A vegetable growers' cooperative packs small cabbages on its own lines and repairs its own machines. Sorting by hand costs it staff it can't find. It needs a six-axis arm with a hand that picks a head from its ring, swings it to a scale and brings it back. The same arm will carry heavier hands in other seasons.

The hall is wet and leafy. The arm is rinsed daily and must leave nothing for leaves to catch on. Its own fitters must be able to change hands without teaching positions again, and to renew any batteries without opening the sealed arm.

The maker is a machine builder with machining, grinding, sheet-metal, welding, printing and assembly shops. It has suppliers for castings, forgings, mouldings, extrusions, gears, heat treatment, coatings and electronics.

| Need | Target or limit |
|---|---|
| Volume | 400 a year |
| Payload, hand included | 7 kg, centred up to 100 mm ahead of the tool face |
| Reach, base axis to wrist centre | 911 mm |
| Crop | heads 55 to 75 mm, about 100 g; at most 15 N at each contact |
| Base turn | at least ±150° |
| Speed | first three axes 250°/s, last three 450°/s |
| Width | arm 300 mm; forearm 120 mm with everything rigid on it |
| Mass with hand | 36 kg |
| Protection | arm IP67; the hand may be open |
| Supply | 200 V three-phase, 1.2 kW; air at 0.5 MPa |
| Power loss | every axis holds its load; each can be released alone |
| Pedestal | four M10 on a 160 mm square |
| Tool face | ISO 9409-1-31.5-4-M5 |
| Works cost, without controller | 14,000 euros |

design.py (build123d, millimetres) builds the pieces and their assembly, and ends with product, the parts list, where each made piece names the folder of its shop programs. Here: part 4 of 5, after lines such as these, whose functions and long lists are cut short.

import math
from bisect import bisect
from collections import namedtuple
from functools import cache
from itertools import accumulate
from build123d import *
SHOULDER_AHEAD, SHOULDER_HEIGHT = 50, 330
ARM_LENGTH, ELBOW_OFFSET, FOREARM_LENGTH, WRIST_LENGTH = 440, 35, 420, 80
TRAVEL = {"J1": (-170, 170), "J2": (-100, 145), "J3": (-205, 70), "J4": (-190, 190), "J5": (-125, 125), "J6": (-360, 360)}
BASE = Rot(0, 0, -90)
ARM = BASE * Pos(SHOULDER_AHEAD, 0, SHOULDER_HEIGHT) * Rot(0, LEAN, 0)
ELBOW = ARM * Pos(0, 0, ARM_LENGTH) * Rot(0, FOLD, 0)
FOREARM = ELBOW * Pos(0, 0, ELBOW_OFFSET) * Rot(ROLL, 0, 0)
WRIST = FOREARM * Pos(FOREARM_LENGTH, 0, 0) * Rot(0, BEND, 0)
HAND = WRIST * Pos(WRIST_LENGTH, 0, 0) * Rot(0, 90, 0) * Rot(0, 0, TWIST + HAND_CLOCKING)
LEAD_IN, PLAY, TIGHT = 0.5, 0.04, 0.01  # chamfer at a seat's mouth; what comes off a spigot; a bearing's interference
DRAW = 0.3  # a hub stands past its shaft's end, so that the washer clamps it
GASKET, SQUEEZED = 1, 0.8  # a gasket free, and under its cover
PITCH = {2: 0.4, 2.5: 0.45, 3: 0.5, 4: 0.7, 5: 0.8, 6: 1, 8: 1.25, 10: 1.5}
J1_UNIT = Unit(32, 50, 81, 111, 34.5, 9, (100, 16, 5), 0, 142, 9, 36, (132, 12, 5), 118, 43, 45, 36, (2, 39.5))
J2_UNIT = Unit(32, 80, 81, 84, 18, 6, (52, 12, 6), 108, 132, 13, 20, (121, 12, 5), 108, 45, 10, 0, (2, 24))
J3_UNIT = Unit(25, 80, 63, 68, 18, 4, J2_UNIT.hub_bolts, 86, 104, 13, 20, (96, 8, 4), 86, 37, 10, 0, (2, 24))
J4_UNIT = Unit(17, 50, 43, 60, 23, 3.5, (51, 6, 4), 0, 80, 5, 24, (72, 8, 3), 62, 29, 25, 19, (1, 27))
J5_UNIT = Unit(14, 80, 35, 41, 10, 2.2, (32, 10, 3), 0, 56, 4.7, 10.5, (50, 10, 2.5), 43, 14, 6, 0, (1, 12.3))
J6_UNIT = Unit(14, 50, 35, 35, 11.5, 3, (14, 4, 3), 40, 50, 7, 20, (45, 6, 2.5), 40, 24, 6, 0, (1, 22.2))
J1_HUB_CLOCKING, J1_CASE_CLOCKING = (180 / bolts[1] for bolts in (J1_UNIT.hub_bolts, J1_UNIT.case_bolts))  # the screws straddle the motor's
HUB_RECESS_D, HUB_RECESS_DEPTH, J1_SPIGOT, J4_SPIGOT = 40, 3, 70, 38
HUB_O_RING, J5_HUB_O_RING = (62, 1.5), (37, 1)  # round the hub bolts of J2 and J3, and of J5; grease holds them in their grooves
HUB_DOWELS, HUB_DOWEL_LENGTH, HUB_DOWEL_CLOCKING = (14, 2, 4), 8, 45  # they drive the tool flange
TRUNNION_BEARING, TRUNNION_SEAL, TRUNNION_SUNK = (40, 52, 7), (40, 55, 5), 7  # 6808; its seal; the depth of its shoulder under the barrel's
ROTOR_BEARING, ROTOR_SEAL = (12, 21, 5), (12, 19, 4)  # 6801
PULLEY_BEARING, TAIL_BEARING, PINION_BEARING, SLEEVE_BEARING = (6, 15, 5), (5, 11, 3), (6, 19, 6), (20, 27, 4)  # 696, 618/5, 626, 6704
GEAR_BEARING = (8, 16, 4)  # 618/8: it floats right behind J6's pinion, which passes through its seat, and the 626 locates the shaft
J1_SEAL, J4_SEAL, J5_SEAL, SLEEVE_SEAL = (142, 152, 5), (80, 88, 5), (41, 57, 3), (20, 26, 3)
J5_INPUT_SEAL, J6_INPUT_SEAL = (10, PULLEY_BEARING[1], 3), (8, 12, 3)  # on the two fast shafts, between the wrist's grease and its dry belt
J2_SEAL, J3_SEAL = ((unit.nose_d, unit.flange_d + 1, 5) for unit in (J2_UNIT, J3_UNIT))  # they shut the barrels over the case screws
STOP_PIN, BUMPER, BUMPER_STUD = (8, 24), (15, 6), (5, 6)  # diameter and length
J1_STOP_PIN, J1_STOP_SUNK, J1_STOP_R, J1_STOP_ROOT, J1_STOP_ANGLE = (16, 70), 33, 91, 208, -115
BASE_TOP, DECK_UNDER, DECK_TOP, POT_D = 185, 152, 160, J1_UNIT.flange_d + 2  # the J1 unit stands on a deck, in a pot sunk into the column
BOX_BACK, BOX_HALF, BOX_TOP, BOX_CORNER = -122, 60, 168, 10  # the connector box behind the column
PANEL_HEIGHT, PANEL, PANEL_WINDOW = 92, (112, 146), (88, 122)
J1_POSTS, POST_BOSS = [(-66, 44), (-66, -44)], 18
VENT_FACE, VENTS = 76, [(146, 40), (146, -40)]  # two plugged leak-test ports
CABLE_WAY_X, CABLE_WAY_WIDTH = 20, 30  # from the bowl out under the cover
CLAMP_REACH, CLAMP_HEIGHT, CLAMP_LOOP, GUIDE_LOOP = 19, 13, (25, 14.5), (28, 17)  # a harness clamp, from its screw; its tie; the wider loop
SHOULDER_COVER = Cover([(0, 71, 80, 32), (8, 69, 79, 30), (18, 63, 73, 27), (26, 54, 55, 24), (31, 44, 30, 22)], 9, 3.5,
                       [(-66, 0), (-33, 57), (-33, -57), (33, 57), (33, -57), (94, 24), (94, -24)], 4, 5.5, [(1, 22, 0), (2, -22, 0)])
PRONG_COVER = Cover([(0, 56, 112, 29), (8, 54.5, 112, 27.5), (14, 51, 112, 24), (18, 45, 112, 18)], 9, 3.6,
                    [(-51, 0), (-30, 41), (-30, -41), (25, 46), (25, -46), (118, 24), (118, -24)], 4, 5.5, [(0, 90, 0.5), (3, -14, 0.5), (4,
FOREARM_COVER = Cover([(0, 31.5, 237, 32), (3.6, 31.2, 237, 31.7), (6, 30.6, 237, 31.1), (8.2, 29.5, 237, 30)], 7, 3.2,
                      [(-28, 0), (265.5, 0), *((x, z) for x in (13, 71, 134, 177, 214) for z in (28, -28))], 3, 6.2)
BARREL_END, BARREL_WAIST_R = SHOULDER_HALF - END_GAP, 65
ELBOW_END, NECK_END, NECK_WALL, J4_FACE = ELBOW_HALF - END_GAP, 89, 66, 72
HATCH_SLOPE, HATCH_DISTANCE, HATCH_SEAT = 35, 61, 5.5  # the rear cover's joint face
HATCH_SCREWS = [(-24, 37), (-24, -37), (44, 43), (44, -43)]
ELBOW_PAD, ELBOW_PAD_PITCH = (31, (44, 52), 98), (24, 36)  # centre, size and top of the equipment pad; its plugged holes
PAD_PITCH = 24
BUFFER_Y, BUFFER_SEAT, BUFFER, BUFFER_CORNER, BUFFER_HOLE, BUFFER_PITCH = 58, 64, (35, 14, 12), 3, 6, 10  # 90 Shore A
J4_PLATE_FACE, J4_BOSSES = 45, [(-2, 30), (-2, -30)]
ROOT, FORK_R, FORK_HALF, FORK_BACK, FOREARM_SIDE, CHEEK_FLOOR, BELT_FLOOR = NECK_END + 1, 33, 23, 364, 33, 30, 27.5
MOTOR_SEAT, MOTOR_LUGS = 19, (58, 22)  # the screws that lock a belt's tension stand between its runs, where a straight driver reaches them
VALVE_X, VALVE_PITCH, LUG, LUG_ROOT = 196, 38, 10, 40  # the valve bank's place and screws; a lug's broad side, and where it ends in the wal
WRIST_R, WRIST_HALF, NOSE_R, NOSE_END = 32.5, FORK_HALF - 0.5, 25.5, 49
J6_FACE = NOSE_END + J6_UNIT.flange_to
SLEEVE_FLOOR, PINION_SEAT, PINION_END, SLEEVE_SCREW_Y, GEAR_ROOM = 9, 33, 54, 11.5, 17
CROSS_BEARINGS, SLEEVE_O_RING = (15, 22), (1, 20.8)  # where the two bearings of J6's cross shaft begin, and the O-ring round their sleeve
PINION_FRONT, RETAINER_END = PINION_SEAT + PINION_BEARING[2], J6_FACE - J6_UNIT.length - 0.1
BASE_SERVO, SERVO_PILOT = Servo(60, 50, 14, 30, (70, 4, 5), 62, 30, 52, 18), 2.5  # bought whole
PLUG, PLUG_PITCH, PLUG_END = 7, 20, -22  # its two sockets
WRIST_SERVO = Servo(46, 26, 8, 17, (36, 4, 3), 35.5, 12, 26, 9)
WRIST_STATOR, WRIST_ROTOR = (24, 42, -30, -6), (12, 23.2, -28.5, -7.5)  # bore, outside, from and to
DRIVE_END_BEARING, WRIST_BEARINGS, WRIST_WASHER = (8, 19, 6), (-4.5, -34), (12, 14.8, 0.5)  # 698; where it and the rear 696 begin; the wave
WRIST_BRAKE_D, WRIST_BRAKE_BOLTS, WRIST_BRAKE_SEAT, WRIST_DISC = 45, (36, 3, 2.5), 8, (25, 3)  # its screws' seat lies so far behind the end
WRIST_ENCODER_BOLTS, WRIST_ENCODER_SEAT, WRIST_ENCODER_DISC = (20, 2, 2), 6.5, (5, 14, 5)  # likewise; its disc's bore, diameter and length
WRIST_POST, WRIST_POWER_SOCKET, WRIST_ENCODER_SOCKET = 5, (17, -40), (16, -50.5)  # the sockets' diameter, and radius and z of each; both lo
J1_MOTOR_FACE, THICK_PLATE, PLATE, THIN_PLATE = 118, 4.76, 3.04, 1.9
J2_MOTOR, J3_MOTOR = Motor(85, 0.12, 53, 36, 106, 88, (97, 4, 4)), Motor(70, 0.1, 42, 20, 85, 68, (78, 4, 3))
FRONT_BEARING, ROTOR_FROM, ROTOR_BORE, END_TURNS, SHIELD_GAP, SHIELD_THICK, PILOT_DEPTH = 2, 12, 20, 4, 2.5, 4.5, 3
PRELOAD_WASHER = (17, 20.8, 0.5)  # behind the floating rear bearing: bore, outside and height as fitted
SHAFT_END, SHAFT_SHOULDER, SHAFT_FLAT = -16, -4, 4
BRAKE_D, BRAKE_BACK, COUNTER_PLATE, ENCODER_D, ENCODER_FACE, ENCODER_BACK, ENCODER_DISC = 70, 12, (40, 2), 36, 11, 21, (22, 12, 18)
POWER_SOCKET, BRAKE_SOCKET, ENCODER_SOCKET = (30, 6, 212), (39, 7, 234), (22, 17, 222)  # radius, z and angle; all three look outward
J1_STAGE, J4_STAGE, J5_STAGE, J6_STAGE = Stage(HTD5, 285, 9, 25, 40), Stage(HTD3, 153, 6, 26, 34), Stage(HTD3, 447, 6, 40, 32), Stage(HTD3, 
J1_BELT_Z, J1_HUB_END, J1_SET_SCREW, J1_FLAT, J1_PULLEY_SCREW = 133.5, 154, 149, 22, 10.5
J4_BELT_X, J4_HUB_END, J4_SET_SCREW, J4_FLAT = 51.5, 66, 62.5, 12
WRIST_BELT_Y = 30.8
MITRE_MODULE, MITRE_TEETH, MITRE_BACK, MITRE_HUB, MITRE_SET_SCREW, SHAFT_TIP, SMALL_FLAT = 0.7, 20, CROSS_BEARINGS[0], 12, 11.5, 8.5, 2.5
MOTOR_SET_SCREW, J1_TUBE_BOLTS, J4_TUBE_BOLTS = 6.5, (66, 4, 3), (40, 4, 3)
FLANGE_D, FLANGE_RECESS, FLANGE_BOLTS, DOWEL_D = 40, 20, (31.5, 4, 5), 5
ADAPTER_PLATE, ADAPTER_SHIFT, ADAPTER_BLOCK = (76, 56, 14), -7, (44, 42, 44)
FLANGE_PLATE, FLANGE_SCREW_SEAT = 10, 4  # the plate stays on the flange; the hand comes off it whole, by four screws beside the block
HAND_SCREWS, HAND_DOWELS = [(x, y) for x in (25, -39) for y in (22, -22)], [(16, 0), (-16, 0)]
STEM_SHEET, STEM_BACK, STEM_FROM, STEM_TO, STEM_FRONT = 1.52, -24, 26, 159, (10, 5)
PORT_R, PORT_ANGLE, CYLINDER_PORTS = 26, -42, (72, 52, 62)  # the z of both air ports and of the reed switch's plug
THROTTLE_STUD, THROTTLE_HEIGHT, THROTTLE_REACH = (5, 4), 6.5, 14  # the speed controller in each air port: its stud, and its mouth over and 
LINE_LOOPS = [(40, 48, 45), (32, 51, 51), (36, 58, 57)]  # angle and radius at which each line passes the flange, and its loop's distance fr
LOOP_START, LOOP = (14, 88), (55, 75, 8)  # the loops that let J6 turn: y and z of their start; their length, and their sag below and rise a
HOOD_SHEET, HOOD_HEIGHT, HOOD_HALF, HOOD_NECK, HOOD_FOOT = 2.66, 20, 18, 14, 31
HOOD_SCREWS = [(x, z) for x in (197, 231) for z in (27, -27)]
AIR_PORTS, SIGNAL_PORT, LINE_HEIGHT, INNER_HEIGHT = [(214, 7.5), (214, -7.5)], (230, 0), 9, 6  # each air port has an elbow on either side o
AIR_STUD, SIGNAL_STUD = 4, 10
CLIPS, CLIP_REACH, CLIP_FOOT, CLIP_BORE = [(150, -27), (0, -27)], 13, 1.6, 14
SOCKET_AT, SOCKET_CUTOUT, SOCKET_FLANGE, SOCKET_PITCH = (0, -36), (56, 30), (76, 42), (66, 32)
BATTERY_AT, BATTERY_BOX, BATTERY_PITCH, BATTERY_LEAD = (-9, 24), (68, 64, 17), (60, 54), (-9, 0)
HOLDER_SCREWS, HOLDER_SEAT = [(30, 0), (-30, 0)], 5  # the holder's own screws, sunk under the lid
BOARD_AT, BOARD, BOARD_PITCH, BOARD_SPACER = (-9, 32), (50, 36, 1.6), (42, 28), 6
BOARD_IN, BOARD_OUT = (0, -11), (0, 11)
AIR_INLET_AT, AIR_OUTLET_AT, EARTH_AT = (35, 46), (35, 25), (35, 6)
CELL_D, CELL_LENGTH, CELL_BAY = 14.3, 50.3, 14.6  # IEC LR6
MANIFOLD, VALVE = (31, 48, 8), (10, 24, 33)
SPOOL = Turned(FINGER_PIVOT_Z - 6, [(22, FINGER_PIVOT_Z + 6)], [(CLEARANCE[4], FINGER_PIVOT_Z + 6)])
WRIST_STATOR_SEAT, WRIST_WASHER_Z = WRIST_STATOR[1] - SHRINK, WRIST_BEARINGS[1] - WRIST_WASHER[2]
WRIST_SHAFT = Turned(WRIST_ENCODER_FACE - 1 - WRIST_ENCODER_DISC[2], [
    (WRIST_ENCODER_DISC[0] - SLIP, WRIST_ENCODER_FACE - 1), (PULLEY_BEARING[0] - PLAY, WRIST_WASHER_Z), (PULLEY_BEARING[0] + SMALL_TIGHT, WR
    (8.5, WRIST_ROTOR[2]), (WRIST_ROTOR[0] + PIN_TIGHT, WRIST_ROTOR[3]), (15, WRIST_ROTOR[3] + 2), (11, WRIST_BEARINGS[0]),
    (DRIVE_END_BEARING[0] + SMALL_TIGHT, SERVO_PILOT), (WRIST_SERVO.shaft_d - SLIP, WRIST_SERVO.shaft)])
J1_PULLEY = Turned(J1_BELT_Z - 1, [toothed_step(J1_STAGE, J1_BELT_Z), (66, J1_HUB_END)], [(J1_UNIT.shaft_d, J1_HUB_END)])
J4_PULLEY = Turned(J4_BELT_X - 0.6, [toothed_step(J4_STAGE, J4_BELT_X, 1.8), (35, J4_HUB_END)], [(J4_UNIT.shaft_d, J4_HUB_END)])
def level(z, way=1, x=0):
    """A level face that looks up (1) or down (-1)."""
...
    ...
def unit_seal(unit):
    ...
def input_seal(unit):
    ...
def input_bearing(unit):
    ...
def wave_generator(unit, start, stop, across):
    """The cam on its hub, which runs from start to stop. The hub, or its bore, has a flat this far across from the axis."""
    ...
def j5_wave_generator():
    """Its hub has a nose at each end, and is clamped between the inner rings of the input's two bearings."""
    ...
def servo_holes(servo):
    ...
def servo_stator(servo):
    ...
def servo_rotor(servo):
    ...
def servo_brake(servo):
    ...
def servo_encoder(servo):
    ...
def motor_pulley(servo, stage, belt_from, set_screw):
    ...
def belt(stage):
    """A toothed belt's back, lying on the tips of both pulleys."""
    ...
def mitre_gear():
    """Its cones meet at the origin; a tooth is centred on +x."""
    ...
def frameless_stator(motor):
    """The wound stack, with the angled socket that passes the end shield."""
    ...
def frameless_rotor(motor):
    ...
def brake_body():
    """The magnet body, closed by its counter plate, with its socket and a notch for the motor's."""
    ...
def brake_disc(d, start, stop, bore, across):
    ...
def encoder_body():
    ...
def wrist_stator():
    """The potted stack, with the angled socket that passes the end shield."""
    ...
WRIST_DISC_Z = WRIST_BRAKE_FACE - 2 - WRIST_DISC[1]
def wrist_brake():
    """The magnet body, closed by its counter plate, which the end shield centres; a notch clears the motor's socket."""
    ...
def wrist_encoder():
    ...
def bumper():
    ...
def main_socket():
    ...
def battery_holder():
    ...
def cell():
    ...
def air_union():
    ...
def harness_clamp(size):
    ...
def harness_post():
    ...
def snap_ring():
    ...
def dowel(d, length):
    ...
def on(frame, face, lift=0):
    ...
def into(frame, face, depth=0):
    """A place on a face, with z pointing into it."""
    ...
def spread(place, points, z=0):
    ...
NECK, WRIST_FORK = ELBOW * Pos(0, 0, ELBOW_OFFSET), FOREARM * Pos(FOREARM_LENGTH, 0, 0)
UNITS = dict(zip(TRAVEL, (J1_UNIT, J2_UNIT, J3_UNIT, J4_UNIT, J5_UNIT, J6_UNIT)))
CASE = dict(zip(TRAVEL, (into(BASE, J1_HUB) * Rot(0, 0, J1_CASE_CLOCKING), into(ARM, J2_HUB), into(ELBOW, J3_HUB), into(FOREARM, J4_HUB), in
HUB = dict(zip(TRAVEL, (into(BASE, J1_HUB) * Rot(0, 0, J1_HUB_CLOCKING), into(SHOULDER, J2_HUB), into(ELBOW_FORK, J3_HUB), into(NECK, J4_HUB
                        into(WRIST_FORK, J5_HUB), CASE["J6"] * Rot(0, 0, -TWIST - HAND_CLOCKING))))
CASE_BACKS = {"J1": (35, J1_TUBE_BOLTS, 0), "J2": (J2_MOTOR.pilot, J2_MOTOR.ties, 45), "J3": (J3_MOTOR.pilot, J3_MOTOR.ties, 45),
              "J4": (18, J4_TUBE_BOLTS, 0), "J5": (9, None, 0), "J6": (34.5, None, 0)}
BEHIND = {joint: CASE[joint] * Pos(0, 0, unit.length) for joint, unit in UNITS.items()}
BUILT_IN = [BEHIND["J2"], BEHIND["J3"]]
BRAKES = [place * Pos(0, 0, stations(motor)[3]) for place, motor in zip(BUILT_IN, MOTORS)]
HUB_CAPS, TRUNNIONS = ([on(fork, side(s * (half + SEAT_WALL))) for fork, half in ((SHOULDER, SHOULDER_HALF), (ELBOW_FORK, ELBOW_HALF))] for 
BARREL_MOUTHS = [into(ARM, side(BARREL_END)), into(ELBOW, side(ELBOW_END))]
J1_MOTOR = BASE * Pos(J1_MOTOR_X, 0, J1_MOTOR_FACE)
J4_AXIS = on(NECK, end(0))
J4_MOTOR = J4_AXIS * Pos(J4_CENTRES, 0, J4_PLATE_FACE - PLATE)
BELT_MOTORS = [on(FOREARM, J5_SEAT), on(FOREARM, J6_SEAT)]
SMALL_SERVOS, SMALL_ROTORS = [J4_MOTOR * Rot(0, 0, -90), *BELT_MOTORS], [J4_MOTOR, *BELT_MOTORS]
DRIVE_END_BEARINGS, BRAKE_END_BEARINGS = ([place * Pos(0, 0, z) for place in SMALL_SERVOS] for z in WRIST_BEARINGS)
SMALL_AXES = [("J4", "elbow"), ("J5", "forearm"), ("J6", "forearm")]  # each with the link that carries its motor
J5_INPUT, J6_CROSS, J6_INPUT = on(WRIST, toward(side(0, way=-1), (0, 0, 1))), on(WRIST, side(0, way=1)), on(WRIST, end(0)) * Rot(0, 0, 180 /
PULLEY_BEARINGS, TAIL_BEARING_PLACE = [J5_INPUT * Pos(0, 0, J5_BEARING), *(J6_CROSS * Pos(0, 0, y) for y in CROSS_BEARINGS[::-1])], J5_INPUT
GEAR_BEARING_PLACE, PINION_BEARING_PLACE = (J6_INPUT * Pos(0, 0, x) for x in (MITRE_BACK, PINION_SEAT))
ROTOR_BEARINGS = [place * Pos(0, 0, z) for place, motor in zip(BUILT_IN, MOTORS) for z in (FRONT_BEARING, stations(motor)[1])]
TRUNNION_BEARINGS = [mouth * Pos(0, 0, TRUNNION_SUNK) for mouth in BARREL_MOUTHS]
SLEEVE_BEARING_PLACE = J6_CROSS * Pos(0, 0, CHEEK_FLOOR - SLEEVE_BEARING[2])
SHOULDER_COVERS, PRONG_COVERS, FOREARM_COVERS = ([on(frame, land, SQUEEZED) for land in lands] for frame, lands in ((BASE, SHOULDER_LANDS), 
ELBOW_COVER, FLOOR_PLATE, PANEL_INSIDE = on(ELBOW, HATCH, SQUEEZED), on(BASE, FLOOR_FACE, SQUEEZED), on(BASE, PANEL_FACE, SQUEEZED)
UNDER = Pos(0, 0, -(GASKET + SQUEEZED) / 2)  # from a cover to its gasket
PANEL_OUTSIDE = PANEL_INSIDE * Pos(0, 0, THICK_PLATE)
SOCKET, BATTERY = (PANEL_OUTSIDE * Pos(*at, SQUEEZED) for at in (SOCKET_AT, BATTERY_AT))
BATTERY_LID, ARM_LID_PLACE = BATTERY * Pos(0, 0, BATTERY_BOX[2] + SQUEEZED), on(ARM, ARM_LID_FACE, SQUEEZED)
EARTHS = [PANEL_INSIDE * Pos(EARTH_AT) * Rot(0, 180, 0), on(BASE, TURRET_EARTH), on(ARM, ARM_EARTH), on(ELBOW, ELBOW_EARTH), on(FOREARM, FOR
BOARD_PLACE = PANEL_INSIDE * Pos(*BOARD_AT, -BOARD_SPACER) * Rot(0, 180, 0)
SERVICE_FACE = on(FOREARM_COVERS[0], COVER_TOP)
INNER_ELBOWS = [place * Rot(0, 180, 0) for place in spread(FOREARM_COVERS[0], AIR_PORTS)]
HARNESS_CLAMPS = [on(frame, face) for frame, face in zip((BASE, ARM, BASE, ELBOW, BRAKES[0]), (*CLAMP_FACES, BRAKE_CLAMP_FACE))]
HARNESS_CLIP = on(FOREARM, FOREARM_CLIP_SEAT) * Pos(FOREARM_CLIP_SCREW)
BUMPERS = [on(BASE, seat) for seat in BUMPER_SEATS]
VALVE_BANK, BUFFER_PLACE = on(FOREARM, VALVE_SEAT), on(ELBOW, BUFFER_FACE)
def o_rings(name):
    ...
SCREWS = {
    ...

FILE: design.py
    "grease": ("wrist", "ISO7380 M4x8", [on(WRIST, face) for face in GREASE_FACES]),
    "flange": ("hand", "ISO4762 M3x10", spread(HAND, ring(J6_UNIT.hub_bolts), -6)),
    "flange plate": ("hand", "ISO4762 M5x10", spread(HAND, ring(FLANGE_BOLTS, 45), FLANGE_SCREW_SEAT)),
    "adapter": ("hand", "ISO4762 M4x10", spread(HAND, HAND_SCREWS, ADAPTER_PLATE[2])),
    "spool": ("rod", "ISO4762 M4x20", [HAND * Pos(0, 0, SPOOL.outer[0][1])]),
    **{f"{name} {k + 1}": screws for k in (0, 1) for name, screws in {
        "stem": ("hand", "ISO7380 M4x6", spread(on(HAND, STEM_FACES[k][0], STEM_SHEET), STEM_FACES[k][1])),
        "shoulder cover": ("turret", "ISO4762 M4x12", spread(SHOULDER_COVERS[k], SHOULDER_COVER.screws, SHOULDER_COVER.seat)),
        "prong cover": ("upper arm", "ISO4762 M4x12", spread(PRONG_COVERS[k], PRONG_COVER.screws, PRONG_COVER.seat)),
        "forearm cover": ("forearm", "ISO7380 M3x12", spread(FOREARM_COVERS[k], FOREARM_COVER.screws, FOREARM_COVER.seat))}.items()},
    "elbow cover": ("elbow", "ISO4762 M4x12", spread(ELBOW_COVER, HATCH_SCREWS, HATCH_SEAT)),
    "buffer": ("elbow", "ISO7380 M4x20", spread(BUFFER_PLACE, BUFFER_SCREWS, BUFFER[2] + THIN_PLATE)),
    "elbow plugs": ("elbow", "ISO4026 M4x5", spread(on(ELBOW, ELBOW_TOP), corners(*ELBOW_PAD_PITCH))),
    "flank plug": ("elbow", "ISO4026 M4x4", [on(ELBOW, ELBOW_PLUG_FACE)]),
    "forearm plugs": ("forearm", "ISO4026 M4x4", spread(on(FOREARM, FOREARM_TOP), corners(PAD_PITCH, PAD_PITCH)) + spread(on(FOREARM, FOREARM_PLUG_FACE), FOREARM_PLUG_POINTS)),
    "valves": ("forearm", "ISO4762 M3x12", spread(VALVE_BANK, VALVE_LUGS, MANIFOLD[2])),
    "hood": ("forearm", "ISO7380 M3x8", spread(SERVICE_FACE, HOOD_SCREWS, HOOD_SHEET)),
    "clips": ("forearm", "ISO7380 M3x6", spread(SERVICE_FACE, CLIPS, CLIP_FOOT)),
    "arm lid": ("upper arm", "ISO7380 M3x8", spread(ARM_LID_PLACE, ARM_LID_SCREWS, PLATE)),
    "harness arm": ("base", "ISO4762 M6x12", [into(BASE, HARNESS_ARM_FACE)]),
    "J1 clamp": ("base", "ISO4762 M3x6", [HARNESS_CLAMPS[2] * Pos(0, 0, CLIP_FOOT)]),
    "vents": ("base", "ISO7380 M6x8", spread(on(BASE, end(VENT_FACE)), VENTS)),
    "floor": ("base", "ISO7380 M4x10", spread(FLOOR_PLATE, FLOOR_SCREWS, PLATE)),
    "panel": ("base", "ISO4762 M4x12", spread(PANEL_OUTSIDE, PANEL_SCREWS)),
    "socket": ("base", "ISO4762 M4x10", spread(SOCKET, corners(*SOCKET_PITCH), 4)),
    "battery": ("base", "ISO4762 M3x25", spread(BATTERY_LID, corners(*BATTERY_PITCH), THIN_PLATE)),
    "board": ("base", "ISO4762 M3x12", spread(BOARD_PLACE, corners(*BOARD_PITCH), BOARD[2])),
    "holder": ("base", "ISO4762 M3x10", spread(BATTERY, HOLDER_SCREWS, HOLDER_SEAT)),
    "elbow clamp": ("elbow", "ISO4762 M3x6", [HARNESS_CLAMPS[3] * Pos(0, 0, CLIP_FOOT)]),
    "forearm clip": ("forearm", "ISO4762 M3x6", [HARNESS_CLIP * Pos(0, 0, CLIP_FOOT)]),
    "brake clamp": ("upper arm", "ISO4762 M3x6", [HARNESS_CLAMPS[4] * Pos(0, 0, CLIP_FOOT)]),
    **{f"{link} earth": (link, "ISO4762 M4x6", [place * Pos(0, 0, 1)]) for link, place in zip(("base", "turret", "upper arm", "elbow", "forearm"), EARTHS)},
}


def screw_piece(screw):
    standard, size = screw.split()
    return {"ISO4762": "Cap screw ", "ISO7380": "Button screw ", "ISO4026": "Set screw "}[standard] + size


def screws(screw):
    """Every copy of one screw, in its place."""
    return [place * fastener(screw) for _, name, places in SCREWS.values() if name == screw for place in places]


def screw_copies(wanted):
    """The names of the copies in one set."""
    screw = SCREWS[wanted][1]
    sets = [key for key, (_, name, places) in SCREWS.items() if name == screw for _ in places]
    return [f"{screw_piece(screw)}-{k}" for k, key in enumerate(sets, 1) if key == wanted]


def each(places, piece):
    return [place * piece for place in places]


def point(place, *at):
    return (place * Pos(*at)).position


def way(place, *direction):
    return (point(place, *direction) - place.position).normalized()


def copies(name, *numbers):
    return [f"{name}-{k}" for k in numbers]


def rings(name, k):
    return [f"{name} inner ring-{k}", f"{name} outer ring-{k}"]


def reducer(joint):
    return [f"{joint} {part}-1" for part in ("circular spline", "flexspline", "crossed rollers", "output seal", "wave generator")]


def input_parts(joint):
    return [f"{joint} input seal-1", *copies(f"{joint} input bearing", 1, 2)]


def motor_part(joint, name):
    """The copy of a piece that each built-in motor has in a size of its own."""
    return f"J2 {name[0].lower()}{name[1:]}-1" if joint == "J2" else f"{name}-1"


def servo(name, k):
    return [f"{name} {part}-{k}" for part in ("stator", "brake", "encoder", "rotor")]


def put(names, place=None, travel=60):
    """A step of the assembly: from along the place's z, or against it if the travel is negative."""
    step = {"put": [names] if isinstance(names, str) else names}
    return step | {"from": way(place, 0, 0, travel), "travel": abs(travel)} if place else step


def into_fork(name, place, travel, hub):
    """A link goes into its fork with its hub's O-ring held off the cheek, and is then drawn against it."""
    return {"put": [name], "path": [way(hub, 0, 0, 1) * 0.4, way(place, 0, 0, 1) * travel]}


def drive_in(name):
    _, screw, places = SCREWS[name]
    return put(screw_copies(name), places[0], float(screw.split("x")[1]) + 5)


def stretched(*names):
    """An O-ring is stretched over its spigot into the groove; a snap ring is wound into its bore, and springs open there."""
    return {"put": list(names), "in_place": "opened"}


def group(name, *steps):
    return {"group": name, "steps": list(steps)}


def built_in_drive(joint, k):
    """The steps that build the motor of J2 or J3 on its reducer."""
    motor, own = BUILT_IN[k - 1], lambda name: motor_part(joint, name)
    clamp = [put("Harness clamp-4", motor), drive_in("brake clamp")] if joint == "J2" else []
    return [
        group(f"{joint} rotor", put(own("Rotor shaft")), put(own("Frameless rotor"), motor), put(rings("Rotor bearing", 2 * k - 1), motor, -30), put(rings("Rotor bearing", 2 * k), motor)),
        group(f"{joint} motor", put(own("Motor housing")), put(own("Frameless stator"), motor), put(f"@{joint} rotor", motor, 100), put(f"Rotor seal-{k}", motor, -30),
              put(f"Preload washer-{k}", motor), put(own("End shield"), motor), put([f"Brake-{k}", f"Brake disc-{k}"], motor), drive_in(f"{joint} brake"),
              put([f"Encoder-{k}", f"Encoder disc-{k}"], motor), drive_in(f"{joint} encoder"), *clamp, stretched(own("Motor O-ring")),
              put(f"{joint} wave generator-1", motor, -30), put(f"Cam washer-{k}", motor, -30), drive_in(f"{joint} cam")),
        group(f"{joint} drive", put(reducer(joint)[:4]), put(f"@{joint} motor", motor), drive_in(f"{joint} ties"),
              stretched(f"{joint} O-ring-1"), put(f"Hub O-ring-{k}", motor, -10))]


def wrist_motor(joint, k):
    """The steps that build the motor of J4, J5 or J6."""
    motor = SMALL_SERVOS[k - 1]
    return [
        group(f"{joint} rotor", put(f"Wrist rotor shaft-{k}"), put(f"Wrist servo rotor-{k}", motor, -60), put(rings("Drive end bearing", k), motor), put(rings("Brake end bearing", k), motor, -40)),
        group(f"{joint} servo", put(f"Wrist motor housing-{k}"), put(f"Wrist servo stator-{k}", motor, -40), put(f"@{joint} rotor", motor, -80),
              put(f"Wrist preload washer-{k}", motor, -30), put(f"Wrist end shield-{k}", motor, -30), drive_in(f"{joint} shield"),
              put([f"Wrist servo brake-{k}", f"Wrist brake disc-{k}"], motor, -30), drive_in(f"{joint} brake"),
              put([f"Wrist servo encoder-{k}", f"Wrist encoder disc-{k}"], motor, -30), drive_in(f"{joint} encoder"))]


def belt_motor(joint, motor, plate_copy, pulley, place):
    """The slack belt is hung on the motor's pulley, and goes in with it."""
    return group(f"{joint} motor", put(motor), put(plate_copy, place), drive_in(f"{joint} motor"), put(pulley, place), drive_in(f"{joint} motor pulley"),
                 {"put": [f"{joint} belt-1"], "in_place": "wound"})


def close(gasket, cover, place, screw_set):
    return [put(gasket, place), put(cover, place), drive_in(screw_set)]


def hinge(name, parent, child, place, axis=(0, 0, 1), pose=0):
    joint = {"name": name, "type": "hinge", "on": parent, "moves": child, "at": place.position, "axis": way(place, *axis)}
    return joint | ({"range": [limit - pose for limit in TRAVEL[name]]} if name in TRAVEL else {})


def threads(table):
    return [{"male": False, "d": h.d, "pitch": PITCH[h.d], "from": h.face.from_local_coords((x, y, 0)), "to": h.face.from_local_coords((x, y, -h.depth))}
            for h in table if h.kind == "tap" for x, y in h.points]


def stud(d, start, stop):
    return [{"male": True, "d": d, "pitch": PITCH[d], "from": [0, 0, start], "to": [0, 0, stop]}]


WHITE = "#ecebe4 paint"


def made(material, finish, *names):
    return {name: {"folder": name.lower().replace(" ", "_"), "material": material, "finish": finish} for name in names}


def bought(what, finish, grams, material="steel", **more):
    return {"bought": what, "finish": finish, "material": material, "grams": grams, **more}


def reducer_pieces(joint, grams):
    unit = UNITS[joint]
    kind = "cup type with Oldham hub" if unit.nose_d else "sealed hollow-shaft hat type" if unit.bore else "hat type"
    what = f"{joint} strain wave reducer size {unit.size}, {unit.ratio}:1, high-torque {kind}, with crossed-roller bearing and H1 grease, in a case built to drawing"
    hub, case = ("flexspline", "circular spline")[::1 if unit.nose_d else -1]
    inputs = {f"{joint} input bearing": bought(what, "steel", 0.01 * grams), f"{joint} input seal": bought(what, "black rubber", 0.002 * grams, "rubber NBR")}
    return {f"{joint} {case}": bought(what, WHITE if joint == "J6" else "steel", 0.55 * grams, threads=threads(case_holes(unit, *CASE_BACKS[joint][1:]))),
            f"{joint} {hub}": bought(what, "steel", 0.334 * grams, threads=threads(hub_holes(unit))),
            f"{joint} crossed rollers": bought(what, "chrome", 0.015 * grams), f"{joint} output seal": bought(what, "black rubber", 0.001 * grams, "rubber NBR"),
            f"{joint} wave generator": bought(what, "blackened steel", 0.1 * grams), **(inputs if unit.bore else {})}


def servo_pieces(name, what, size, grams):
    return {f"{name} stator": bought(what, "black paint", 0.55 * grams, threads=threads(servo_holes(size))), f"{name} rotor": bought(what, "steel", 0.2 * grams),
            f"{name} brake": bought(what, "dark grey paint", 0.21 * grams), f"{name} encoder": bought(what, "red plastic", 0.04 * grams, "PBT-GF30")}


def bearing_pieces(name, what, grams=None):
    return {f"{name} {ring} ring": bought(what, "steel", grams * share) if grams else {"bought": what} for ring, share in (("inner", 0.35), ("outer", 0.65))}


# ---------------------------------------------------------------- cables and hoses

# The harness, link by link, from the main socket to the forearm: body, frame, the way across it, and its corners, of which the first and last only give its direction
# Its leads are torsion-rated for 360 degrees a metre, lie loose in grease, and are untwisted in the middle of each axis' travel.
# Behind the base's clamp it makes a free loop, which takes up J1's twist; J2's own leads make one in the arm's waist before they are tied to the brake.
# It is only guided in the prong, so that J2 and J3 share the length from the turret's clamp to the elbow's, behind which the leads of J3 and J4 branch off.
# From there it runs over a bell mouth into J4's tube, and makes a free coil in the forearm's root before it is gripped again
SOCKET_BACK, SOCKET_Z = BOX_BACK - SQUEEZED + 1, PANEL_HEIGHT + SOCKET_AT[1]
CHEEK_RUN, PRONG_RUN = (face.origin.Y + CLAMP_HEIGHT for face in CLAMP_FACES[:2])
BASE_RUN = CLAMP_FACES[2].origin.Z - CLAMP_HEIGHT
BASE_LOOP, WAIST_LOOP = [(47, -47, 18), (25, -59, 124), (0, 0, 80)], (20, 5, 120)
ELBOW_RUN = [CLAMP_FACES[3].from_local_coords((-CLAMP_REACH, along, CLAMP_HEIGHT)) for along in (-15, 26)]
COIL_R, COIL_FROM, COIL_PITCH, COIL_ANGLES = 30, 123, 14, range(180, 571, 30)
COIL_ENTRY = [(105, 0, 0), (116, 16, 83), (124, 38, 136)]  # station, radius and angle
COIL = [Vector(x, r, 0).rotate(Axis.X, angle) for x, r, angle in (*COIL_ENTRY, *((COIL_FROM + COIL_PITCH * (a - COIL_ANGLES[0]) / 360, COIL_R, a) for a in COIL_ANGLES))]
CLIP_RUN = [point(FOREARM_CLIP_SEAT.location * Pos(FOREARM_CLIP_SCREW), along, CLIP_REACH, LINE_HEIGHT) for along in (-28, 0, 10)]
HARNESS = [
    ("base", BASE, (0, 0, 1), [(2 * SOCKET_BACK, 8, SOCKET_Z), (SOCKET_BACK, 8, SOCKET_Z), (-101, 8, SOCKET_Z), (-101, 43, SOCKET_Z), (-78, 43, SOCKET_Z)]),
    ("base", BASE, (0, 1, 0), [(-35, 43, BASE_RUN), (0, 43, BASE_RUN), (0, 0, BASE_RUN), *BASE_LOOP, (0, 0, DECK_UNDER)]),
    ("turret", BASE, (0.93, -0.37, 0), [(0, 0, 210), (0, 0, 231), (CABLE_WAY_X, 50, 231), (CABLE_WAY_X, 85, 231), (CABLE_WAY_X, CHEEK_RUN, 262),
                                        (CABLE_WAY_X, CHEEK_RUN, 293), (SHOULDER_AHEAD, CHEEK_RUN, SHOULDER_HEIGHT), (SHOULDER_AHEAD, 94, SHOULDER_HEIGHT)]),
    ("upper arm", ARM, (1, 0, 0), [(0, 72, 0), (0, 54, 0), (0, 45, 120), (0, 46, 288.5), (0, PRONG_RUN, 350), (0, PRONG_RUN + 3, ARM_LENGTH), (0, 70, ARM_LENGTH)]),
    ("elbow", ELBOW, (-0.37, 0, 0.93), [(0, 62, 0), (0, 48, 0), (-40, 36, -8), *ELBOW_RUN, (-31, 33, 27), (23, 47, 41), (40, 0, ELBOW_OFFSET), (J4_FACE, 0, ELBOW_OFFSET)]),
    ("forearm", FOREARM, (0, 0, 1), [(J4_FACE, 0, 0), (ROOT, 0, 0), *COIL, *CLIP_RUN]),
]
POWER, WRIST_POWER, SIGNAL, BRAKE_LEAD = (5, "orange rubber"), (4, "orange rubber"), (3, "black rubber"), (3, "grey rubber")
BRAKE_TAIL, EARTH, TOOL_LEAD, AIR, HOSE = (1.5, "grey rubber"), (3, "green rubber"), (4, "black rubber"), (4, "#4a78b0 plastic"), (6, "#59688c plastic")
# Seats in the bundle: the forearm's leads lie round the air tube, and the others to both sides, power lead first
WRIST_SEATS, EARTH_SEAT, ELBOW_EARTH_SEAT = ring((8.1, 7, 0), 180), (5.2, 4.6), (-10.3, 4)
J2_SEATS, J3_SEATS, J4_SEATS = [(7.4, 0), (8.6, -4), (5.2, -4.6)], [(-7.6, -2.3), (-10.1, 0.8), (-4.7, -5.3)], [(-7.1, 2.6), (-4.8, 5.3)]


def strand(frame, across, corners, seat):
    """The corners of one lead, which keeps its seat (across, up) in the bundle through every bend."""
    points = [Vector(corner) for corner in corners]
    ways = [(b - a).normalized() for a, b in zip(points, points[1:])]
    offset, out = Vector(across) * seat[0] + ways[0].cross(Vector(across)) * seat[1], []
    for p, a, b in zip(points, [ways[0], *ways], [*ways, ways[-1]]):
        offset -= a * (offset.dot(a + b) / a.dot(a + b))
        out.append(point(frame, p + offset))
    return out[1:-1]


def harness(seat, body="forearm", count=len(HARNESS[-1][3])):
    """A lead's corners in the harness, up to so many on that body."""
    corners = [(name, p) for name, frame, across, run in HARNESS for p in strand(frame, across, run, seat)]
    return corners[:[name for name, _ in corners].index(body) + count]


def run(body, frame, *corners):
    return [(body, point(frame, *corner)) for corner in corners]


def lead(kind, corners):
    """A cable along its corners, each of them rounded."""
    d, finish = kind
    ways = [(b[1] - a[1]).normalized() for a, b in zip(corners, corners[1:])]
    through = [[*corners[0], ways[0]]]
    for (body, p), a, b in zip(corners[1:], ways, ways[1:]):
        reach = 3.1 * d * math.tan(math.radians(a.get_angle(b) / 2))
        through += [[body, p - a * reach, a], [body, p + b * reach, b]] if reach > 1.5 else [[body, p, (a + b).normalized()]]
    return {"d": d, "finish": finish, "through": [*through, [*corners[-1], ways[-1]]]}


def plug(hand, lead_in=45):
    """The last two corners of a lead to J1's motor."""
    return run("base", J1_MOTOR * Rot(0, 0, 90), *((-(BASE_SERVO.side + PLUG) / 2, hand * PLUG_PITCH / 2, PLUG_END - back) for back in (lead_in, 0)))


def wrist_socket(k, at, lead_in):
    """The last two corners of a lead to the motor of J4, J5 or J6."""
    mouth = at[0] + WRIST_POST / 2 * (at is WRIST_POWER_SOCKET)
    return run(SMALL_AXES[k][1], SMALL_SERVOS[k], (-mouth - lead_in, 0, at[1]), (-mouth, 0, at[1]))


def past_clip(seat, x, *corners):
    """A lead that keeps its seat through the forearm's clip up to station x, and then turns these corners."""
    *chain, (body, last) = harness(seat)
    return [*chain, (body, last + way(FOREARM, 1, 0, 0) * (x - CLIP_RUN[1].X)), *run(body, FOREARM, *corners)]


def socket(body, brake, at, radius):
    """The last two corners of a lead to a built-in motor."""
    mouth, z, angle = at
    return run(body, brake * Rot(0, 0, angle), (radius, 0, z), (mouth + (PLUG - 0.2) / 2 * (at is POWER_SOCKET), 0, z))

def cables():
    leads = []
    for kind, at, j2, j3, tied in zip((POWER, BRAKE_LEAD, SIGNAL), (POWER_SOCKET, BRAKE_SOCKET, ENCODER_SOCKET), J2_SEATS, J3_SEATS, (0, 4.2, -4.2)):
        through_clamp = run("upper arm", HARNESS_CLAMPS[4], *((tied - CLAMP_REACH, along, CLAMP_HEIGHT + 2) for along in (-48, 38)))
        leads += [lead(kind, harness(j2, "upper arm", 2) + run("upper arm", ARM * Pos(tied, 0, 0), WAIST_LOOP) + through_clamp + socket("upper arm", BRAKES[0], at, 62)),
                  lead(kind, harness(j3, "elbow", 4) + socket("elbow", BRAKES[1], at, 56))]
    for k, s in enumerate(SIDES):
        large, small, at = ((POWER, WRIST_POWER, WRIST_POWER_SOCKET), (SIGNAL, SIGNAL, WRIST_ENCODER_SOCKET))[k]
        under_j5 = [(x, -2.2 * s, -27.3) for x in (200, (290, 295)[k])]
        leads += [
            lead(large, run("base", BASE, *((x, y, SOCKET_Z - 4 - 3 * s) for x, y in ((SOCKET_BACK, -6), (-104, -6), (-104, -39)))) + plug(-s)),
            lead(small, harness(J4_SEATS[k], "elbow", 4) + wrist_socket(0, at, 20)),
            lead(small, past_clip(WRIST_SEATS[(5, 4)[k]], (211, 220)[k]) + wrist_socket(1, at, (13, 10)[k])),
            lead(small, past_clip(WRIST_SEATS[(2, 3)[k]], 180, *under_j5) + wrist_socket(2, at, (13, 10)[k]))]

    # Each wrist brake's two-core tail goes into its motor's socket
    for (_, link), place, s in zip(SMALL_AXES, SMALL_SERVOS, (1, 1, -1)):
        mouth, z = -WRIST_POWER_SOCKET[0] - WRIST_POST / 2, WRIST_POWER_SOCKET[1] - 3.8
        leads.append(lead(BRAKE_TAIL, run(link, place, (-20.2, 10 * s, z), (-26, 10 * s, z), (-26, 0, z), (mouth, 0, z))))
    inlet_y, inlet_z = -AIR_INLET_AT[0], PANEL_HEIGHT + AIR_INLET_AT[1]
    leads += [
        lead(BRAKE_LEAD, run("base", BASE, *((x, -1, SOCKET_Z - 9) for x in (SOCKET_BACK, J1_MOTOR_X - BASE_SERVO.side / 2)))),
        lead(AIR, run("base", BASE, (SOCKET_BACK + 3, inlet_y, inlet_z), (-104, inlet_y, inlet_z), (-104, inlet_y, 76), (-104, 43, 76))
             + past_clip((0, 0), VALVE_X + 10, (VALVE_X + 10, -MOTOR_SEAT, -VALVE_PITCH / 2))[3:]),
        lead(SIGNAL, past_clip(WRIST_SEATS[1], VALVE_X - 10, (VALVE_X - 10, -MOTOR_SEAT, -VALVE_PITCH / 2))),
        lead(SIGNAL, past_clip(WRIST_SEATS[6], 183, (190, 19, -15)) + run("forearm", SERVICE_FACE, (*SIGNAL_PORT, -20), (*SIGNAL_PORT, -SIGNAL_STUD)))]

    # Earth: from the socket to turret and upper arm in turn, and straight to the elbow and to the forearm
    chain = harness(EARTH_SEAT)
    part = lambda body, start, stop: [corner for corner in chain if corner[0] == body][start:stop]
    leads += [lead(EARTH, corners) for corners in (
        harness(EARTH_SEAT, "turret", 5) + run("turret", EARTHS[1], (-19, -17, 9), (-9, -9, 2), (-3.2, -3.2, 1.6)),
        run("turret", EARTHS[1], (4.5, 0, 1.6), (13, -3, 2), (12, -16, 12)) + part("turret", 5, 6) + part("upper arm", 0, 4) + run("upper arm", EARTHS[2], (22, 0, 9), (9, 0, 1.6), (4.5, 0, 1.6)),
        harness(ELBOW_EARTH_SEAT, "elbow", 4) + run("elbow", EARTHS[3], (19, -4, 2), (4.5, 0, 1.6)),
        past_clip(WRIST_SEATS[0], 219) + run("forearm", EARTHS[4], (35, 0, 3), (4.5, 0, 1.6)))]

    # From the third valve's ports to the elbows inside the service cover, in a bow that lets the cover be lifted and unplugged
    for elbow, (_, y) in zip(INNER_ELBOWS, AIR_PORTS):
        bow = run("forearm", FOREARM, (VALVE_X - MANIFOLD[0] / 2, -MOTOR_SEAT - 3, y), (159, -MOTOR_SEAT - 3, y), (159, FOREARM_SIDE + SQUEEZED - INNER_HEIGHT, y))
        leads.append(lead(AIR, bow + run("forearm", elbow, (-12, 0, INNER_HEIGHT))))

    # Behind the panel: earth, and both poles from the cells to the backup board and from there to the socket
    behind = lambda *corners: run("base", PANEL_INSIDE, *((x, y, -depth) for x, y, depth in corners))
    (earth_x, earth_y), board_top = EARTH_AT, BOARD_SPACER + BOARD[2]
    leads.append(lead(EARTH, behind((earth_x, earth_y - 4.5, 1), (earth_x, earth_y - 4.5, 11), (25, -24, 11), (25, -24, 1))))
    for s, colour in zip(SIDES, ("red plastic", "black plastic")):
        x, (into_board, out_of_board) = BOARD_AT[0] + s, (BOARD_AT[1] + y for _, y in (BOARD_IN, BOARD_OUT))
        leads += [lead((1.4, colour), behind((x, BATTERY_LEAD[1], 2), (x, BATTERY_LEAD[1], 22), (x, into_board, 22), (x, into_board, board_top))),
                  lead((1.4, colour), behind((x, out_of_board, board_top), (x, out_of_board, 25), (20 + s, -26, 25), (20 + s, -26, 1)))]

    # Outside: from under the hood through both clips, round the wrist, and in a loop to the cylinder. The loop winds onto the hand as J6 turns
    for kind, (x, y), z, (angle, radius, r) in zip((HOSE, HOSE, TOOL_LEAD), (*AIR_PORTS, SIGNAL_PORT), CYLINDER_PORTS, LINE_LOOPS):
        seat, height = CLIPS[0][1] + CLIP_REACH + 0.41 * y, LINE_HEIGHT + (-1.2 if y else 3.2)
        mouth = PORT_R + THROTTLE_HEIGHT
        last = [(mouth, -LOOP[0], z), (mouth, -THROTTLE_REACH, z)] if kind is HOSE else [(r, -LOOP[0], z - LOOP[2]), (r, 0, z), (PORT_R, 0, z)]
        leads.append(lead(kind, run("forearm", SERVICE_FACE, (x - 12, y, LINE_HEIGHT), (195, y, LINE_HEIGHT), (163, seat, height), (-38 - 0.4 * y, seat, height))
                          + run("wrist", HAND * Rot(0, 0, angle), (radius, 0, -6))
                          + run("hand", HAND * Rot(0, 0, PORT_ANGLE), (r, *LOOP_START), (r, -LOOP[0], z + LOOP[1]), *last)))
    return leads


if __name__ == "__main__":
    assembly = Compound(children=[
        BASE * make_base(),  # Base-1
        BASE * make_turret(),  # Turret-1
        ARM * make_upper_arm(),  # Upper arm-1
        ELBOW * make_elbow_housing(),  # Elbow housing-1
        FOREARM * make_forearm(),  # Forearm-1
        WRIST * make_wrist_housing(),  # Wrist housing-1
        HAND * make_tool_flange(),  # Tool flange-1

        *each(SHOULDER_COVERS, make_shoulder_cover()),  # Shoulder cover
        *each(PRONG_COVERS, make_prong_cover()),  # Prong cover
        ELBOW_COVER * make_elbow_cover(),  # Elbow cover-1
        FOREARM_COVERS[0] * make_service_cover(),  # Service cover-1
        FOREARM_COVERS[1] * make_forearm_cover(),  # Forearm cover-1
        *each([place * UNDER for place in SHOULDER_COVERS], make_shoulder_gasket()),  # Shoulder gasket
        *each([place * UNDER for place in PRONG_COVERS], make_prong_gasket()),  # Prong gasket
        *each([place * UNDER for place in FOREARM_COVERS], make_forearm_gasket()),  # Forearm gasket
        ELBOW_COVER * UNDER * make_elbow_gasket(),  # Elbow gasket-1
        ARM_LID_PLACE * make_arm_lid(),  # Arm lid-1
        ARM_LID_PLACE * UNDER * make_arm_gasket(),  # Arm gasket-1
        BUFFER_PLACE * make_buffer(),  # Buffer-1
        *each(spread(BUFFER_PLACE, BUFFER_SCREWS), plain_ring(4.2, BUFFER_HOLE, 0, BUFFER[2])),  # Buffer spacer
        BUFFER_PLACE * Pos(0, 0, BUFFER[2]) * make_buffer_clamp(),  # Buffer clamp-1
        *each(BUMPERS, bumper()),  # Bumper
        into(ARM, J3_STOP_FACE) * dowel(*STOP_PIN),  # Stop pin-1
        on(BASE, J1_STOP_FACE, -J1_STOP_SUNK) * dowel(*J1_STOP_PIN),  # J1 stop pin-1

        FLOOR_PLATE * make_floor_plate(),  # Floor plate-1
        FLOOR_PLATE * UNDER * make_floor_gasket(),  # Floor gasket-1
        PANEL_INSIDE * make_connector_panel(),  # Connector panel-1
        PANEL_INSIDE * UNDER * make_panel_gasket(),  # Panel gasket-1
        *each(spread(PANEL_INSIDE, BATTERY_SCREWS), make_lid_nut()),  # Lid nut
        SOCKET * main_socket(),  # Main socket-1
        SOCKET * UNDER * make_socket_gasket(),  # Socket gasket-1
        PANEL_OUTSIDE * Pos(AIR_INLET_AT) * air_union(),  # Air inlet-1
        PANEL_OUTSIDE * Pos(AIR_OUTLET_AT) * air_union(),  # Air outlet-1
        *each(EARTHS, plain_ring(4.3, 9, 0, 1)),  # Earth terminal
        BATTERY * battery_holder(),  # Battery holder-1
        *each([BATTERY * Pos(-s * CELL_LENGTH / 2, y * CELL_BAY, BATTERY_BOX[2] - CELL_D / 2) * Rot(0, 90 * s, 0)
               for y, s in zip((-1.5, -0.5, 0.5, 1.5), 2 * SIDES)], cell()),  # Cell
        BATTERY_LID * make_battery_lid(),  # Battery lid-1
        *each([BATTERY * UNDER, BATTERY_LID * UNDER], make_battery_gasket()),  # Battery gasket
        BOARD_PLACE * make_backup_board(),  # Backup board-1
        *each(spread(BOARD_PLACE, corners(*BOARD_PITCH)), plain_ring(3.2, 6, -BOARD_SPACER, 0)),  # Board spacer

        HUB["J1"] * unit_hub(J1_UNIT, J1_SPIGOT),  # J1 circular spline-1
        CASE["J1"] * unit_case(J1_UNIT, *CASE_BACKS["J1"]),  # J1 flexspline-1
        CASE["J1"] * unit_rollers(J1_UNIT),  # J1 crossed rollers-1
        CASE["J1"] * unit_seal(J1_UNIT),  # J1 output seal-1
        into(BASE, J1_HUB) * wave_generator(J1_UNIT, J1_PULLEY.start - DECK_TOP, input_rings(J1_UNIT)[2][3] - DRAW, J1_FLAT),  # J1 wave generator-1
        HUB["J1"] * input_seal(J1_UNIT),  # J1 input seal-1
        *each([CASE["J1"] * Pos(0, 0, seat[2]) for seat in input_rings(J1_UNIT)[1:]], input_bearing(J1_UNIT)),  # J1 input bearing
        on(BASE, level(DECK_UNDER, -1)) * Rot(0, 0, J1_HUB_CLOCKING) * make_j1_pressure_ring(),  # J1 pressure ring-1
        into(BASE, level(BASE_TOP)) * lip_seal(J1_SEAL),  # J1 lip seal-1
        BEHIND["J1"] * make_j1_guide_tube(),  # J1 guide tube-1
        BASE * make_j1_pulley(),  # J1 pulley-1
        BASE * Pos(0, 0, J1_BELT_Z) * Rot(0, 0, 180) * belt(J1_STAGE),  # J1 belt-1
        J1_MOTOR * motor_pulley(BASE_SERVO, J1_STAGE, J1_BELT_Z - J1_MOTOR_FACE, J1_PULLEY_SCREW),  # J1 motor pulley-1
        J1_MOTOR * Rot(0, 0, 90) * servo_stator(BASE_SERVO),  # J1 servo stator-1
        J1_MOTOR * servo_rotor(BASE_SERVO),  # J1 servo rotor-1
        J1_MOTOR * servo_brake(BASE_SERVO),  # J1 servo brake-1
        J1_MOTOR * servo_encoder(BASE_SERVO),  # J1 servo encoder-1
        J1_MOTOR * make_j1_motor_plate(),  # J1 motor plate-1
        *each(spread(BASE, J1_POSTS), make_motor_post()),  # Motor post
        on(BASE, HARNESS_POST_SEAT) * harness_post(),  # Harness post-1
        on(BASE, HARNESS_ARM_FACE) * make_harness_arm(),  # Harness arm-1

        CASE["J2"] * unit_case(J2_UNIT, *CASE_BACKS["J2"]),  # J2 circular spline-1
        HUB["J2"] * unit_hub(J2_UNIT, HUB_RECESS_D, HUB_O_RING),  # J2 flexspline-1
        CASE["J2"] * unit_rollers(J2_UNIT),  # J2 crossed rollers-1
        CASE["J2"] * unit_seal(J2_UNIT),  # J2 output seal-1
        CASE["J2"] * wave_generator(J2_UNIT, *(J2_UNIT.length + z for z in (SHAFT_END - DRAW, SHAFT_SHOULDER)), SHAFT_FLAT),  # J2 wave generator-1
        into(ARM, side(-BARREL_END)) * lip_seal(J2_SEAL),  # J2 lip seal-1
        BUILT_IN[0] * make_j2_motor_housing(),  # J2 motor housing-1
        BUILT_IN[0] * make_j2_end_shield(),  # J2 end shield-1
        BUILT_IN[0] * make_j2_rotor_shaft(),  # J2 rotor shaft-1
        BUILT_IN[0] * frameless_stator(J2_MOTOR),  # J2 frameless stator-1
        BUILT_IN[0] * frameless_rotor(J2_MOTOR),  # J2 frameless rotor-1
        CASE["J3"] * unit_case(J3_UNIT, *CASE_BACKS["J3"]),  # J3 circular spline-1
        HUB["J3"] * unit_hub(J3_UNIT, HUB_RECESS_D, HUB_O_RING),  # J3 flexspline-1
        CASE["J3"] * unit_rollers(J3_UNIT),  # J3 crossed rollers-1
        CASE["J3"] * unit_seal(J3_UNIT),  # J3 output seal-1
        CASE["J3"] * wave_generator(J3_UNIT, *(J3_UNIT.length + z for z in (SHAFT_END - DRAW, SHAFT_SHOULDER)), SHAFT_FLAT),  # J3 wave generator-1
        into(ELBOW, side(-ELBOW_END)) * lip_seal(J3_SEAL),  # J3 lip seal-1
        BUILT_IN[1] * make_motor_housing(),  # Motor housing-1
        BUILT_IN[1] * make_end_shield(),  # End shield-1
        BUILT_IN[1] * make_rotor_shaft(),  # Rotor shaft-1
        BUILT_IN[1] * frameless_stator(J3_MOTOR),  # Frameless stator-1
        BUILT_IN[1] * frameless_rotor(J3_MOTOR),  # Frameless rotor-1
        *each([place * Pos(0, 0, ROTOR_BEARING[2]) for place in ROTOR_BEARINGS[1::2]], plain_ring(*PRELOAD_WASHER[:2], 0, PRELOAD_WASHER[2])),  # Preload washer
        *each(ROTOR_BEARINGS, inner_ring(ROTOR_BEARING)),  # Rotor bearing inner ring
        *each(ROTOR_BEARINGS, outer_ring(ROTOR_BEARING)),  # Rotor bearing outer ring
        *each([motor * Pos(0, 0, -PILOT_DEPTH) for motor in BUILT_IN], lip_seal(ROTOR_SEAL)),  # Rotor seal
        *each([motor * Pos(0, 0, SHAFT_END - DRAW - 1) for motor in BUILT_IN], plain_ring(4.3, 11.5, 0, 1)),  # Cam washer
        *each(BRAKES, brake_body()),  # Brake
        *each(BRAKES, brake_disc(36, 0.1, 3.4, 10, SHAFT_FLAT)),  # Brake disc
        *each(BRAKES, encoder_body()),  # Encoder
        *each(BRAKES, plain_ring(6, *ENCODER_DISC)),  # Encoder disc
        *each(HUB_CAPS, make_hub_cap()),  # Hub cap
        *each(TRUNNIONS, make_trunnion()),  # Trunnion
        *each(TRUNNIONS, make_trunnion_liner()),  # Trunnion liner
        *each(TRUNNION_BEARINGS, inner_ring(TRUNNION_BEARING)),  # Trunnion bearing inner ring
        *each(TRUNNION_BEARINGS, outer_ring(TRUNNION_BEARING)),  # Trunnion bearing outer ring
        *each([place * Pos(0, 0, TRUNNION_BEARING[2]) for place in TRUNNION_BEARINGS], snap_ring()),  # Snap ring
        *each(BARREL_MOUTHS, lip_seal(TRUNNION_SEAL)),  # Trunnion seal
        *each(HARNESS_CLAMPS[:1] + HARNESS_CLAMPS[2:], harness_clamp(CLAMP_LOOP)),  # Harness clamp
        HARNESS_CLAMPS[1] * harness_clamp(GUIDE_LOOP),  # Harness guide-1

        HUB["J4"] * unit_hub(J4_UNIT, J4_SPIGOT),  # J4 circular spline-1
        CASE["J4"] * unit_case(J4_UNIT, *CASE_BACKS["J4"]),  # J4 flexspline-1
        CASE["J4"] * unit_rollers(J4_UNIT),  # J4 crossed rollers-1
        CASE["J4"] * unit_seal(J4_UNIT),  # J4 output seal-1
        into(NECK, J4_HUB) * wave_generator(J4_UNIT, J4_PULLEY.start - J4_FACE, input_rings(J4_UNIT)[2][3] - DRAW, J4_FLAT),  # J4 wave generator-1
        HUB["J4"] * input_seal(J4_UNIT),  # J4 input seal-1
        *each([CASE["J4"] * Pos(0, 0, seat[2]) for seat in input_rings(J4_UNIT)[1:]], input_bearing(J4_UNIT)),  # J4 input bearing
        on(NECK, end(NECK_WALL, -1)) * Rot(0, 0, 30) * make_j4_pressure_ring(),  # J4 pressure ring-1
        into(NECK, end(NECK_END)) * lip_seal(J4_SEAL),  # J4 lip seal-1
        BEHIND["J4"] * make_j4_guide_tube(),  # J4 guide tube-1
        BEHIND["J4"] * make_bell_mouth(),  # Bell mouth-1
        HARNESS_CLIP * Pos(0, CLIP_REACH, LINE_HEIGHT) * Rot(0, 90, 0) * plain_ring(12.3, CLIP_BORE + 4 * JACKET, -4.5, 4.5),  # Harness grommet-1
        J4_AXIS * make_j4_pulley(),  # J4 pulley-1
        J4_AXIS * Pos(0, 0, J4_BELT_X) * belt(J4_STAGE),  # J4 belt-1
        J4_MOTOR * motor_pulley(WRIST_SERVO, J4_STAGE, J4_BELT_X - J4_PLATE_FACE + PLATE, MOTOR_SET_SCREW),  # J4 motor pulley-1
        J4_MOTOR * make_j4_motor_plate(),  # J4 motor plate-1

        *each(SMALL_SERVOS, make_wrist_motor_housing()),  # Wrist motor housing
        *each(SMALL_SERVOS, make_wrist_end_shield()),  # Wrist end shield
        *each(SMALL_ROTORS, make_wrist_rotor_shaft()),  # Wrist rotor shaft
        *each(SMALL_SERVOS, wrist_stator()),  # Wrist servo stator
        *each(SMALL_ROTORS, plain_ring(*WRIST_ROTOR)),  # Wrist servo rotor
        *each(DRIVE_END_BEARINGS, inner_ring(DRIVE_END_BEARING)),  # Drive end bearing inner ring
        *each(DRIVE_END_BEARINGS, outer_ring(DRIVE_END_BEARING)),  # Drive end bearing outer ring
        *each(BRAKE_END_BEARINGS, inner_ring(PULLEY_BEARING)),  # Brake end bearing inner ring
        *each(BRAKE_END_BEARINGS, outer_ring(PULLEY_BEARING)),  # Brake end bearing outer ring
        *each(SMALL_SERVOS, plain_ring(*WRIST_WASHER[:2], WRIST_WASHER_Z, WRIST_BEARINGS[1])),  # Wrist preload washer
        *each(SMALL_SERVOS, wrist_brake()),  # Wrist servo brake
        *each(SMALL_ROTORS, brake_disc(WRIST_DISC[0], WRIST_DISC_Z, WRIST_DISC_Z + WRIST_DISC[1], PULLEY_BEARING[0], SMALL_FLAT)),  # Wrist brake disc
        *each(SMALL_SERVOS, wrist_encoder()),  # Wrist servo encoder
        *each(SMALL_ROTORS, plain_ring(*WRIST_ENCODER_DISC[:2], WRIST_SHAFT.start, WRIST_SHAFT.outer[0][1])),  # Wrist encoder disc

        *each(BELT_MOTORS, make_wrist_motor_plate()),  # Wrist motor plate
        *each(BELT_MOTORS, motor_pulley(WRIST_SERVO, J5_STAGE, WRIST_BELT_Y - MOTOR_SEAT, MOTOR_SET_SCREW)),  # Wrist motor pulley
        on(FOREARM, FOREARM_LANDS[1], WRIST_BELT_Y - FOREARM_SIDE) * belt(J5_STAGE),  # J5 belt-1
        on(FOREARM, FOREARM_LANDS[0], WRIST_BELT_Y - FOREARM_SIDE) * belt(J6_STAGE),  # J6 belt-1
        J5_INPUT * make_j5_pulley(),  # J5 pulley-1
        J6_CROSS * make_wrist_pulley(),  # Wrist pulley-1
        into(FOREARM, J5_CHEEK, LEAD_IN) * lip_seal(J5_INPUT_SEAL),  # J5 shaft seal-1
        into(J6_CROSS, level(CHEEK_FLOOR)) * lip_seal(J6_INPUT_SEAL),  # J6 shaft seal-1

        J6_CROSS * plain_ring(6.1, 8.5, CROSS_BEARINGS[0] + PULLEY_BEARING[2], CROSS_BEARINGS[1]),  # Bearing spacer-1
        TAIL_BEARING_PLACE * inner_ring(TAIL_BEARING),  # Tail bearing inner ring-1
        TAIL_BEARING_PLACE * outer_ring(TAIL_BEARING),  # Tail bearing outer ring-1
        TAIL_BEARING_PLACE * plain_ring(2.7, 6.8, -0.8, 0),  # J5 cam washer-1
        *each(PULLEY_BEARINGS, inner_ring(PULLEY_BEARING)),  # Pulley bearing inner ring
        *each(PULLEY_BEARINGS, outer_ring(PULLEY_BEARING)),  # Pulley bearing outer ring
        HUB["J5"] * unit_hub(J5_UNIT, PULLEY_BEARING[1], J5_HUB_O_RING),  # J5 circular spline-1
        CASE["J5"] * unit_case(J5_UNIT, *CASE_BACKS["J5"]),  # J5 flexspline-1
        CASE["J5"] * unit_rollers(J5_UNIT),  # J5 crossed rollers-1
        CASE["J5"] * unit_seal(J5_UNIT),  # J5 output seal-1
        CASE["J5"] * j5_wave_generator(),  # J5 wave generator-1
        into(WRIST, side(-WRIST_HALF)) * lip_seal(J5_SEAL),  # J5 lip seal-1
        on(WRIST_FORK, side(FORK_HALF)) * lip_seal(SLEEVE_SEAL),  # Sleeve seal-1
        J6_CROSS * make_bearing_sleeve(),  # Bearing sleeve-1
        SLEEVE_BEARING_PLACE * inner_ring(SLEEVE_BEARING),  # Sleeve bearing inner ring-1
        SLEEVE_BEARING_PLACE * outer_ring(SLEEVE_BEARING),  # Sleeve bearing outer ring-1
        *each([J6_CROSS, J6_INPUT], mitre_gear()),  # Mitre gear
        J6_INPUT * make_pinion_shaft(),  # Pinion shaft-1
        J6_INPUT * make_bearing_retainer(),  # Bearing retainer-1
        GEAR_BEARING_PLACE * inner_ring(GEAR_BEARING),  # Gear bearing inner ring-1
        GEAR_BEARING_PLACE * outer_ring(GEAR_BEARING),  # Gear bearing outer ring-1
        PINION_BEARING_PLACE * inner_ring(PINION_BEARING),  # Pinion bearing inner ring-1
        PINION_BEARING_PLACE * outer_ring(PINION_BEARING),  # Pinion bearing outer ring-1
        CASE["J6"] * unit_case(J6_UNIT, *CASE_BACKS["J6"]),  # J6 circular spline-1
        HUB["J6"] * j6_hub(),  # J6 flexspline-1
        CASE["J6"] * unit_rollers(J6_UNIT),  # J6 crossed rollers-1
        CASE["J6"] * unit_seal(J6_UNIT),  # J6 output seal-1
        into(J6_INPUT, level(J6_FACE)) * wave_generator(J6_UNIT, J6_FACE - PINION_END - DRAW, J6_FACE - PINION_FRONT, SMALL_FLAT),  # J6 wave generator-1
        J6_INPUT * Pos(0, 0, PINION_END + DRAW) * plain_ring(2.7, 8, 0, 0.8),  # J6 cam washer-1
        *each(spread(HAND, ring(HUB_DOWELS, HUB_DOWEL_CLOCKING), -6 - HUB_DOWEL_LENGTH), dowel(HUB_DOWELS[2], HUB_DOWEL_LENGTH)),  # Hub dowel

        *o_rings("J1 O-ring"),  # J1 O-ring
        *o_rings("J2 O-ring"),  # J2 O-ring
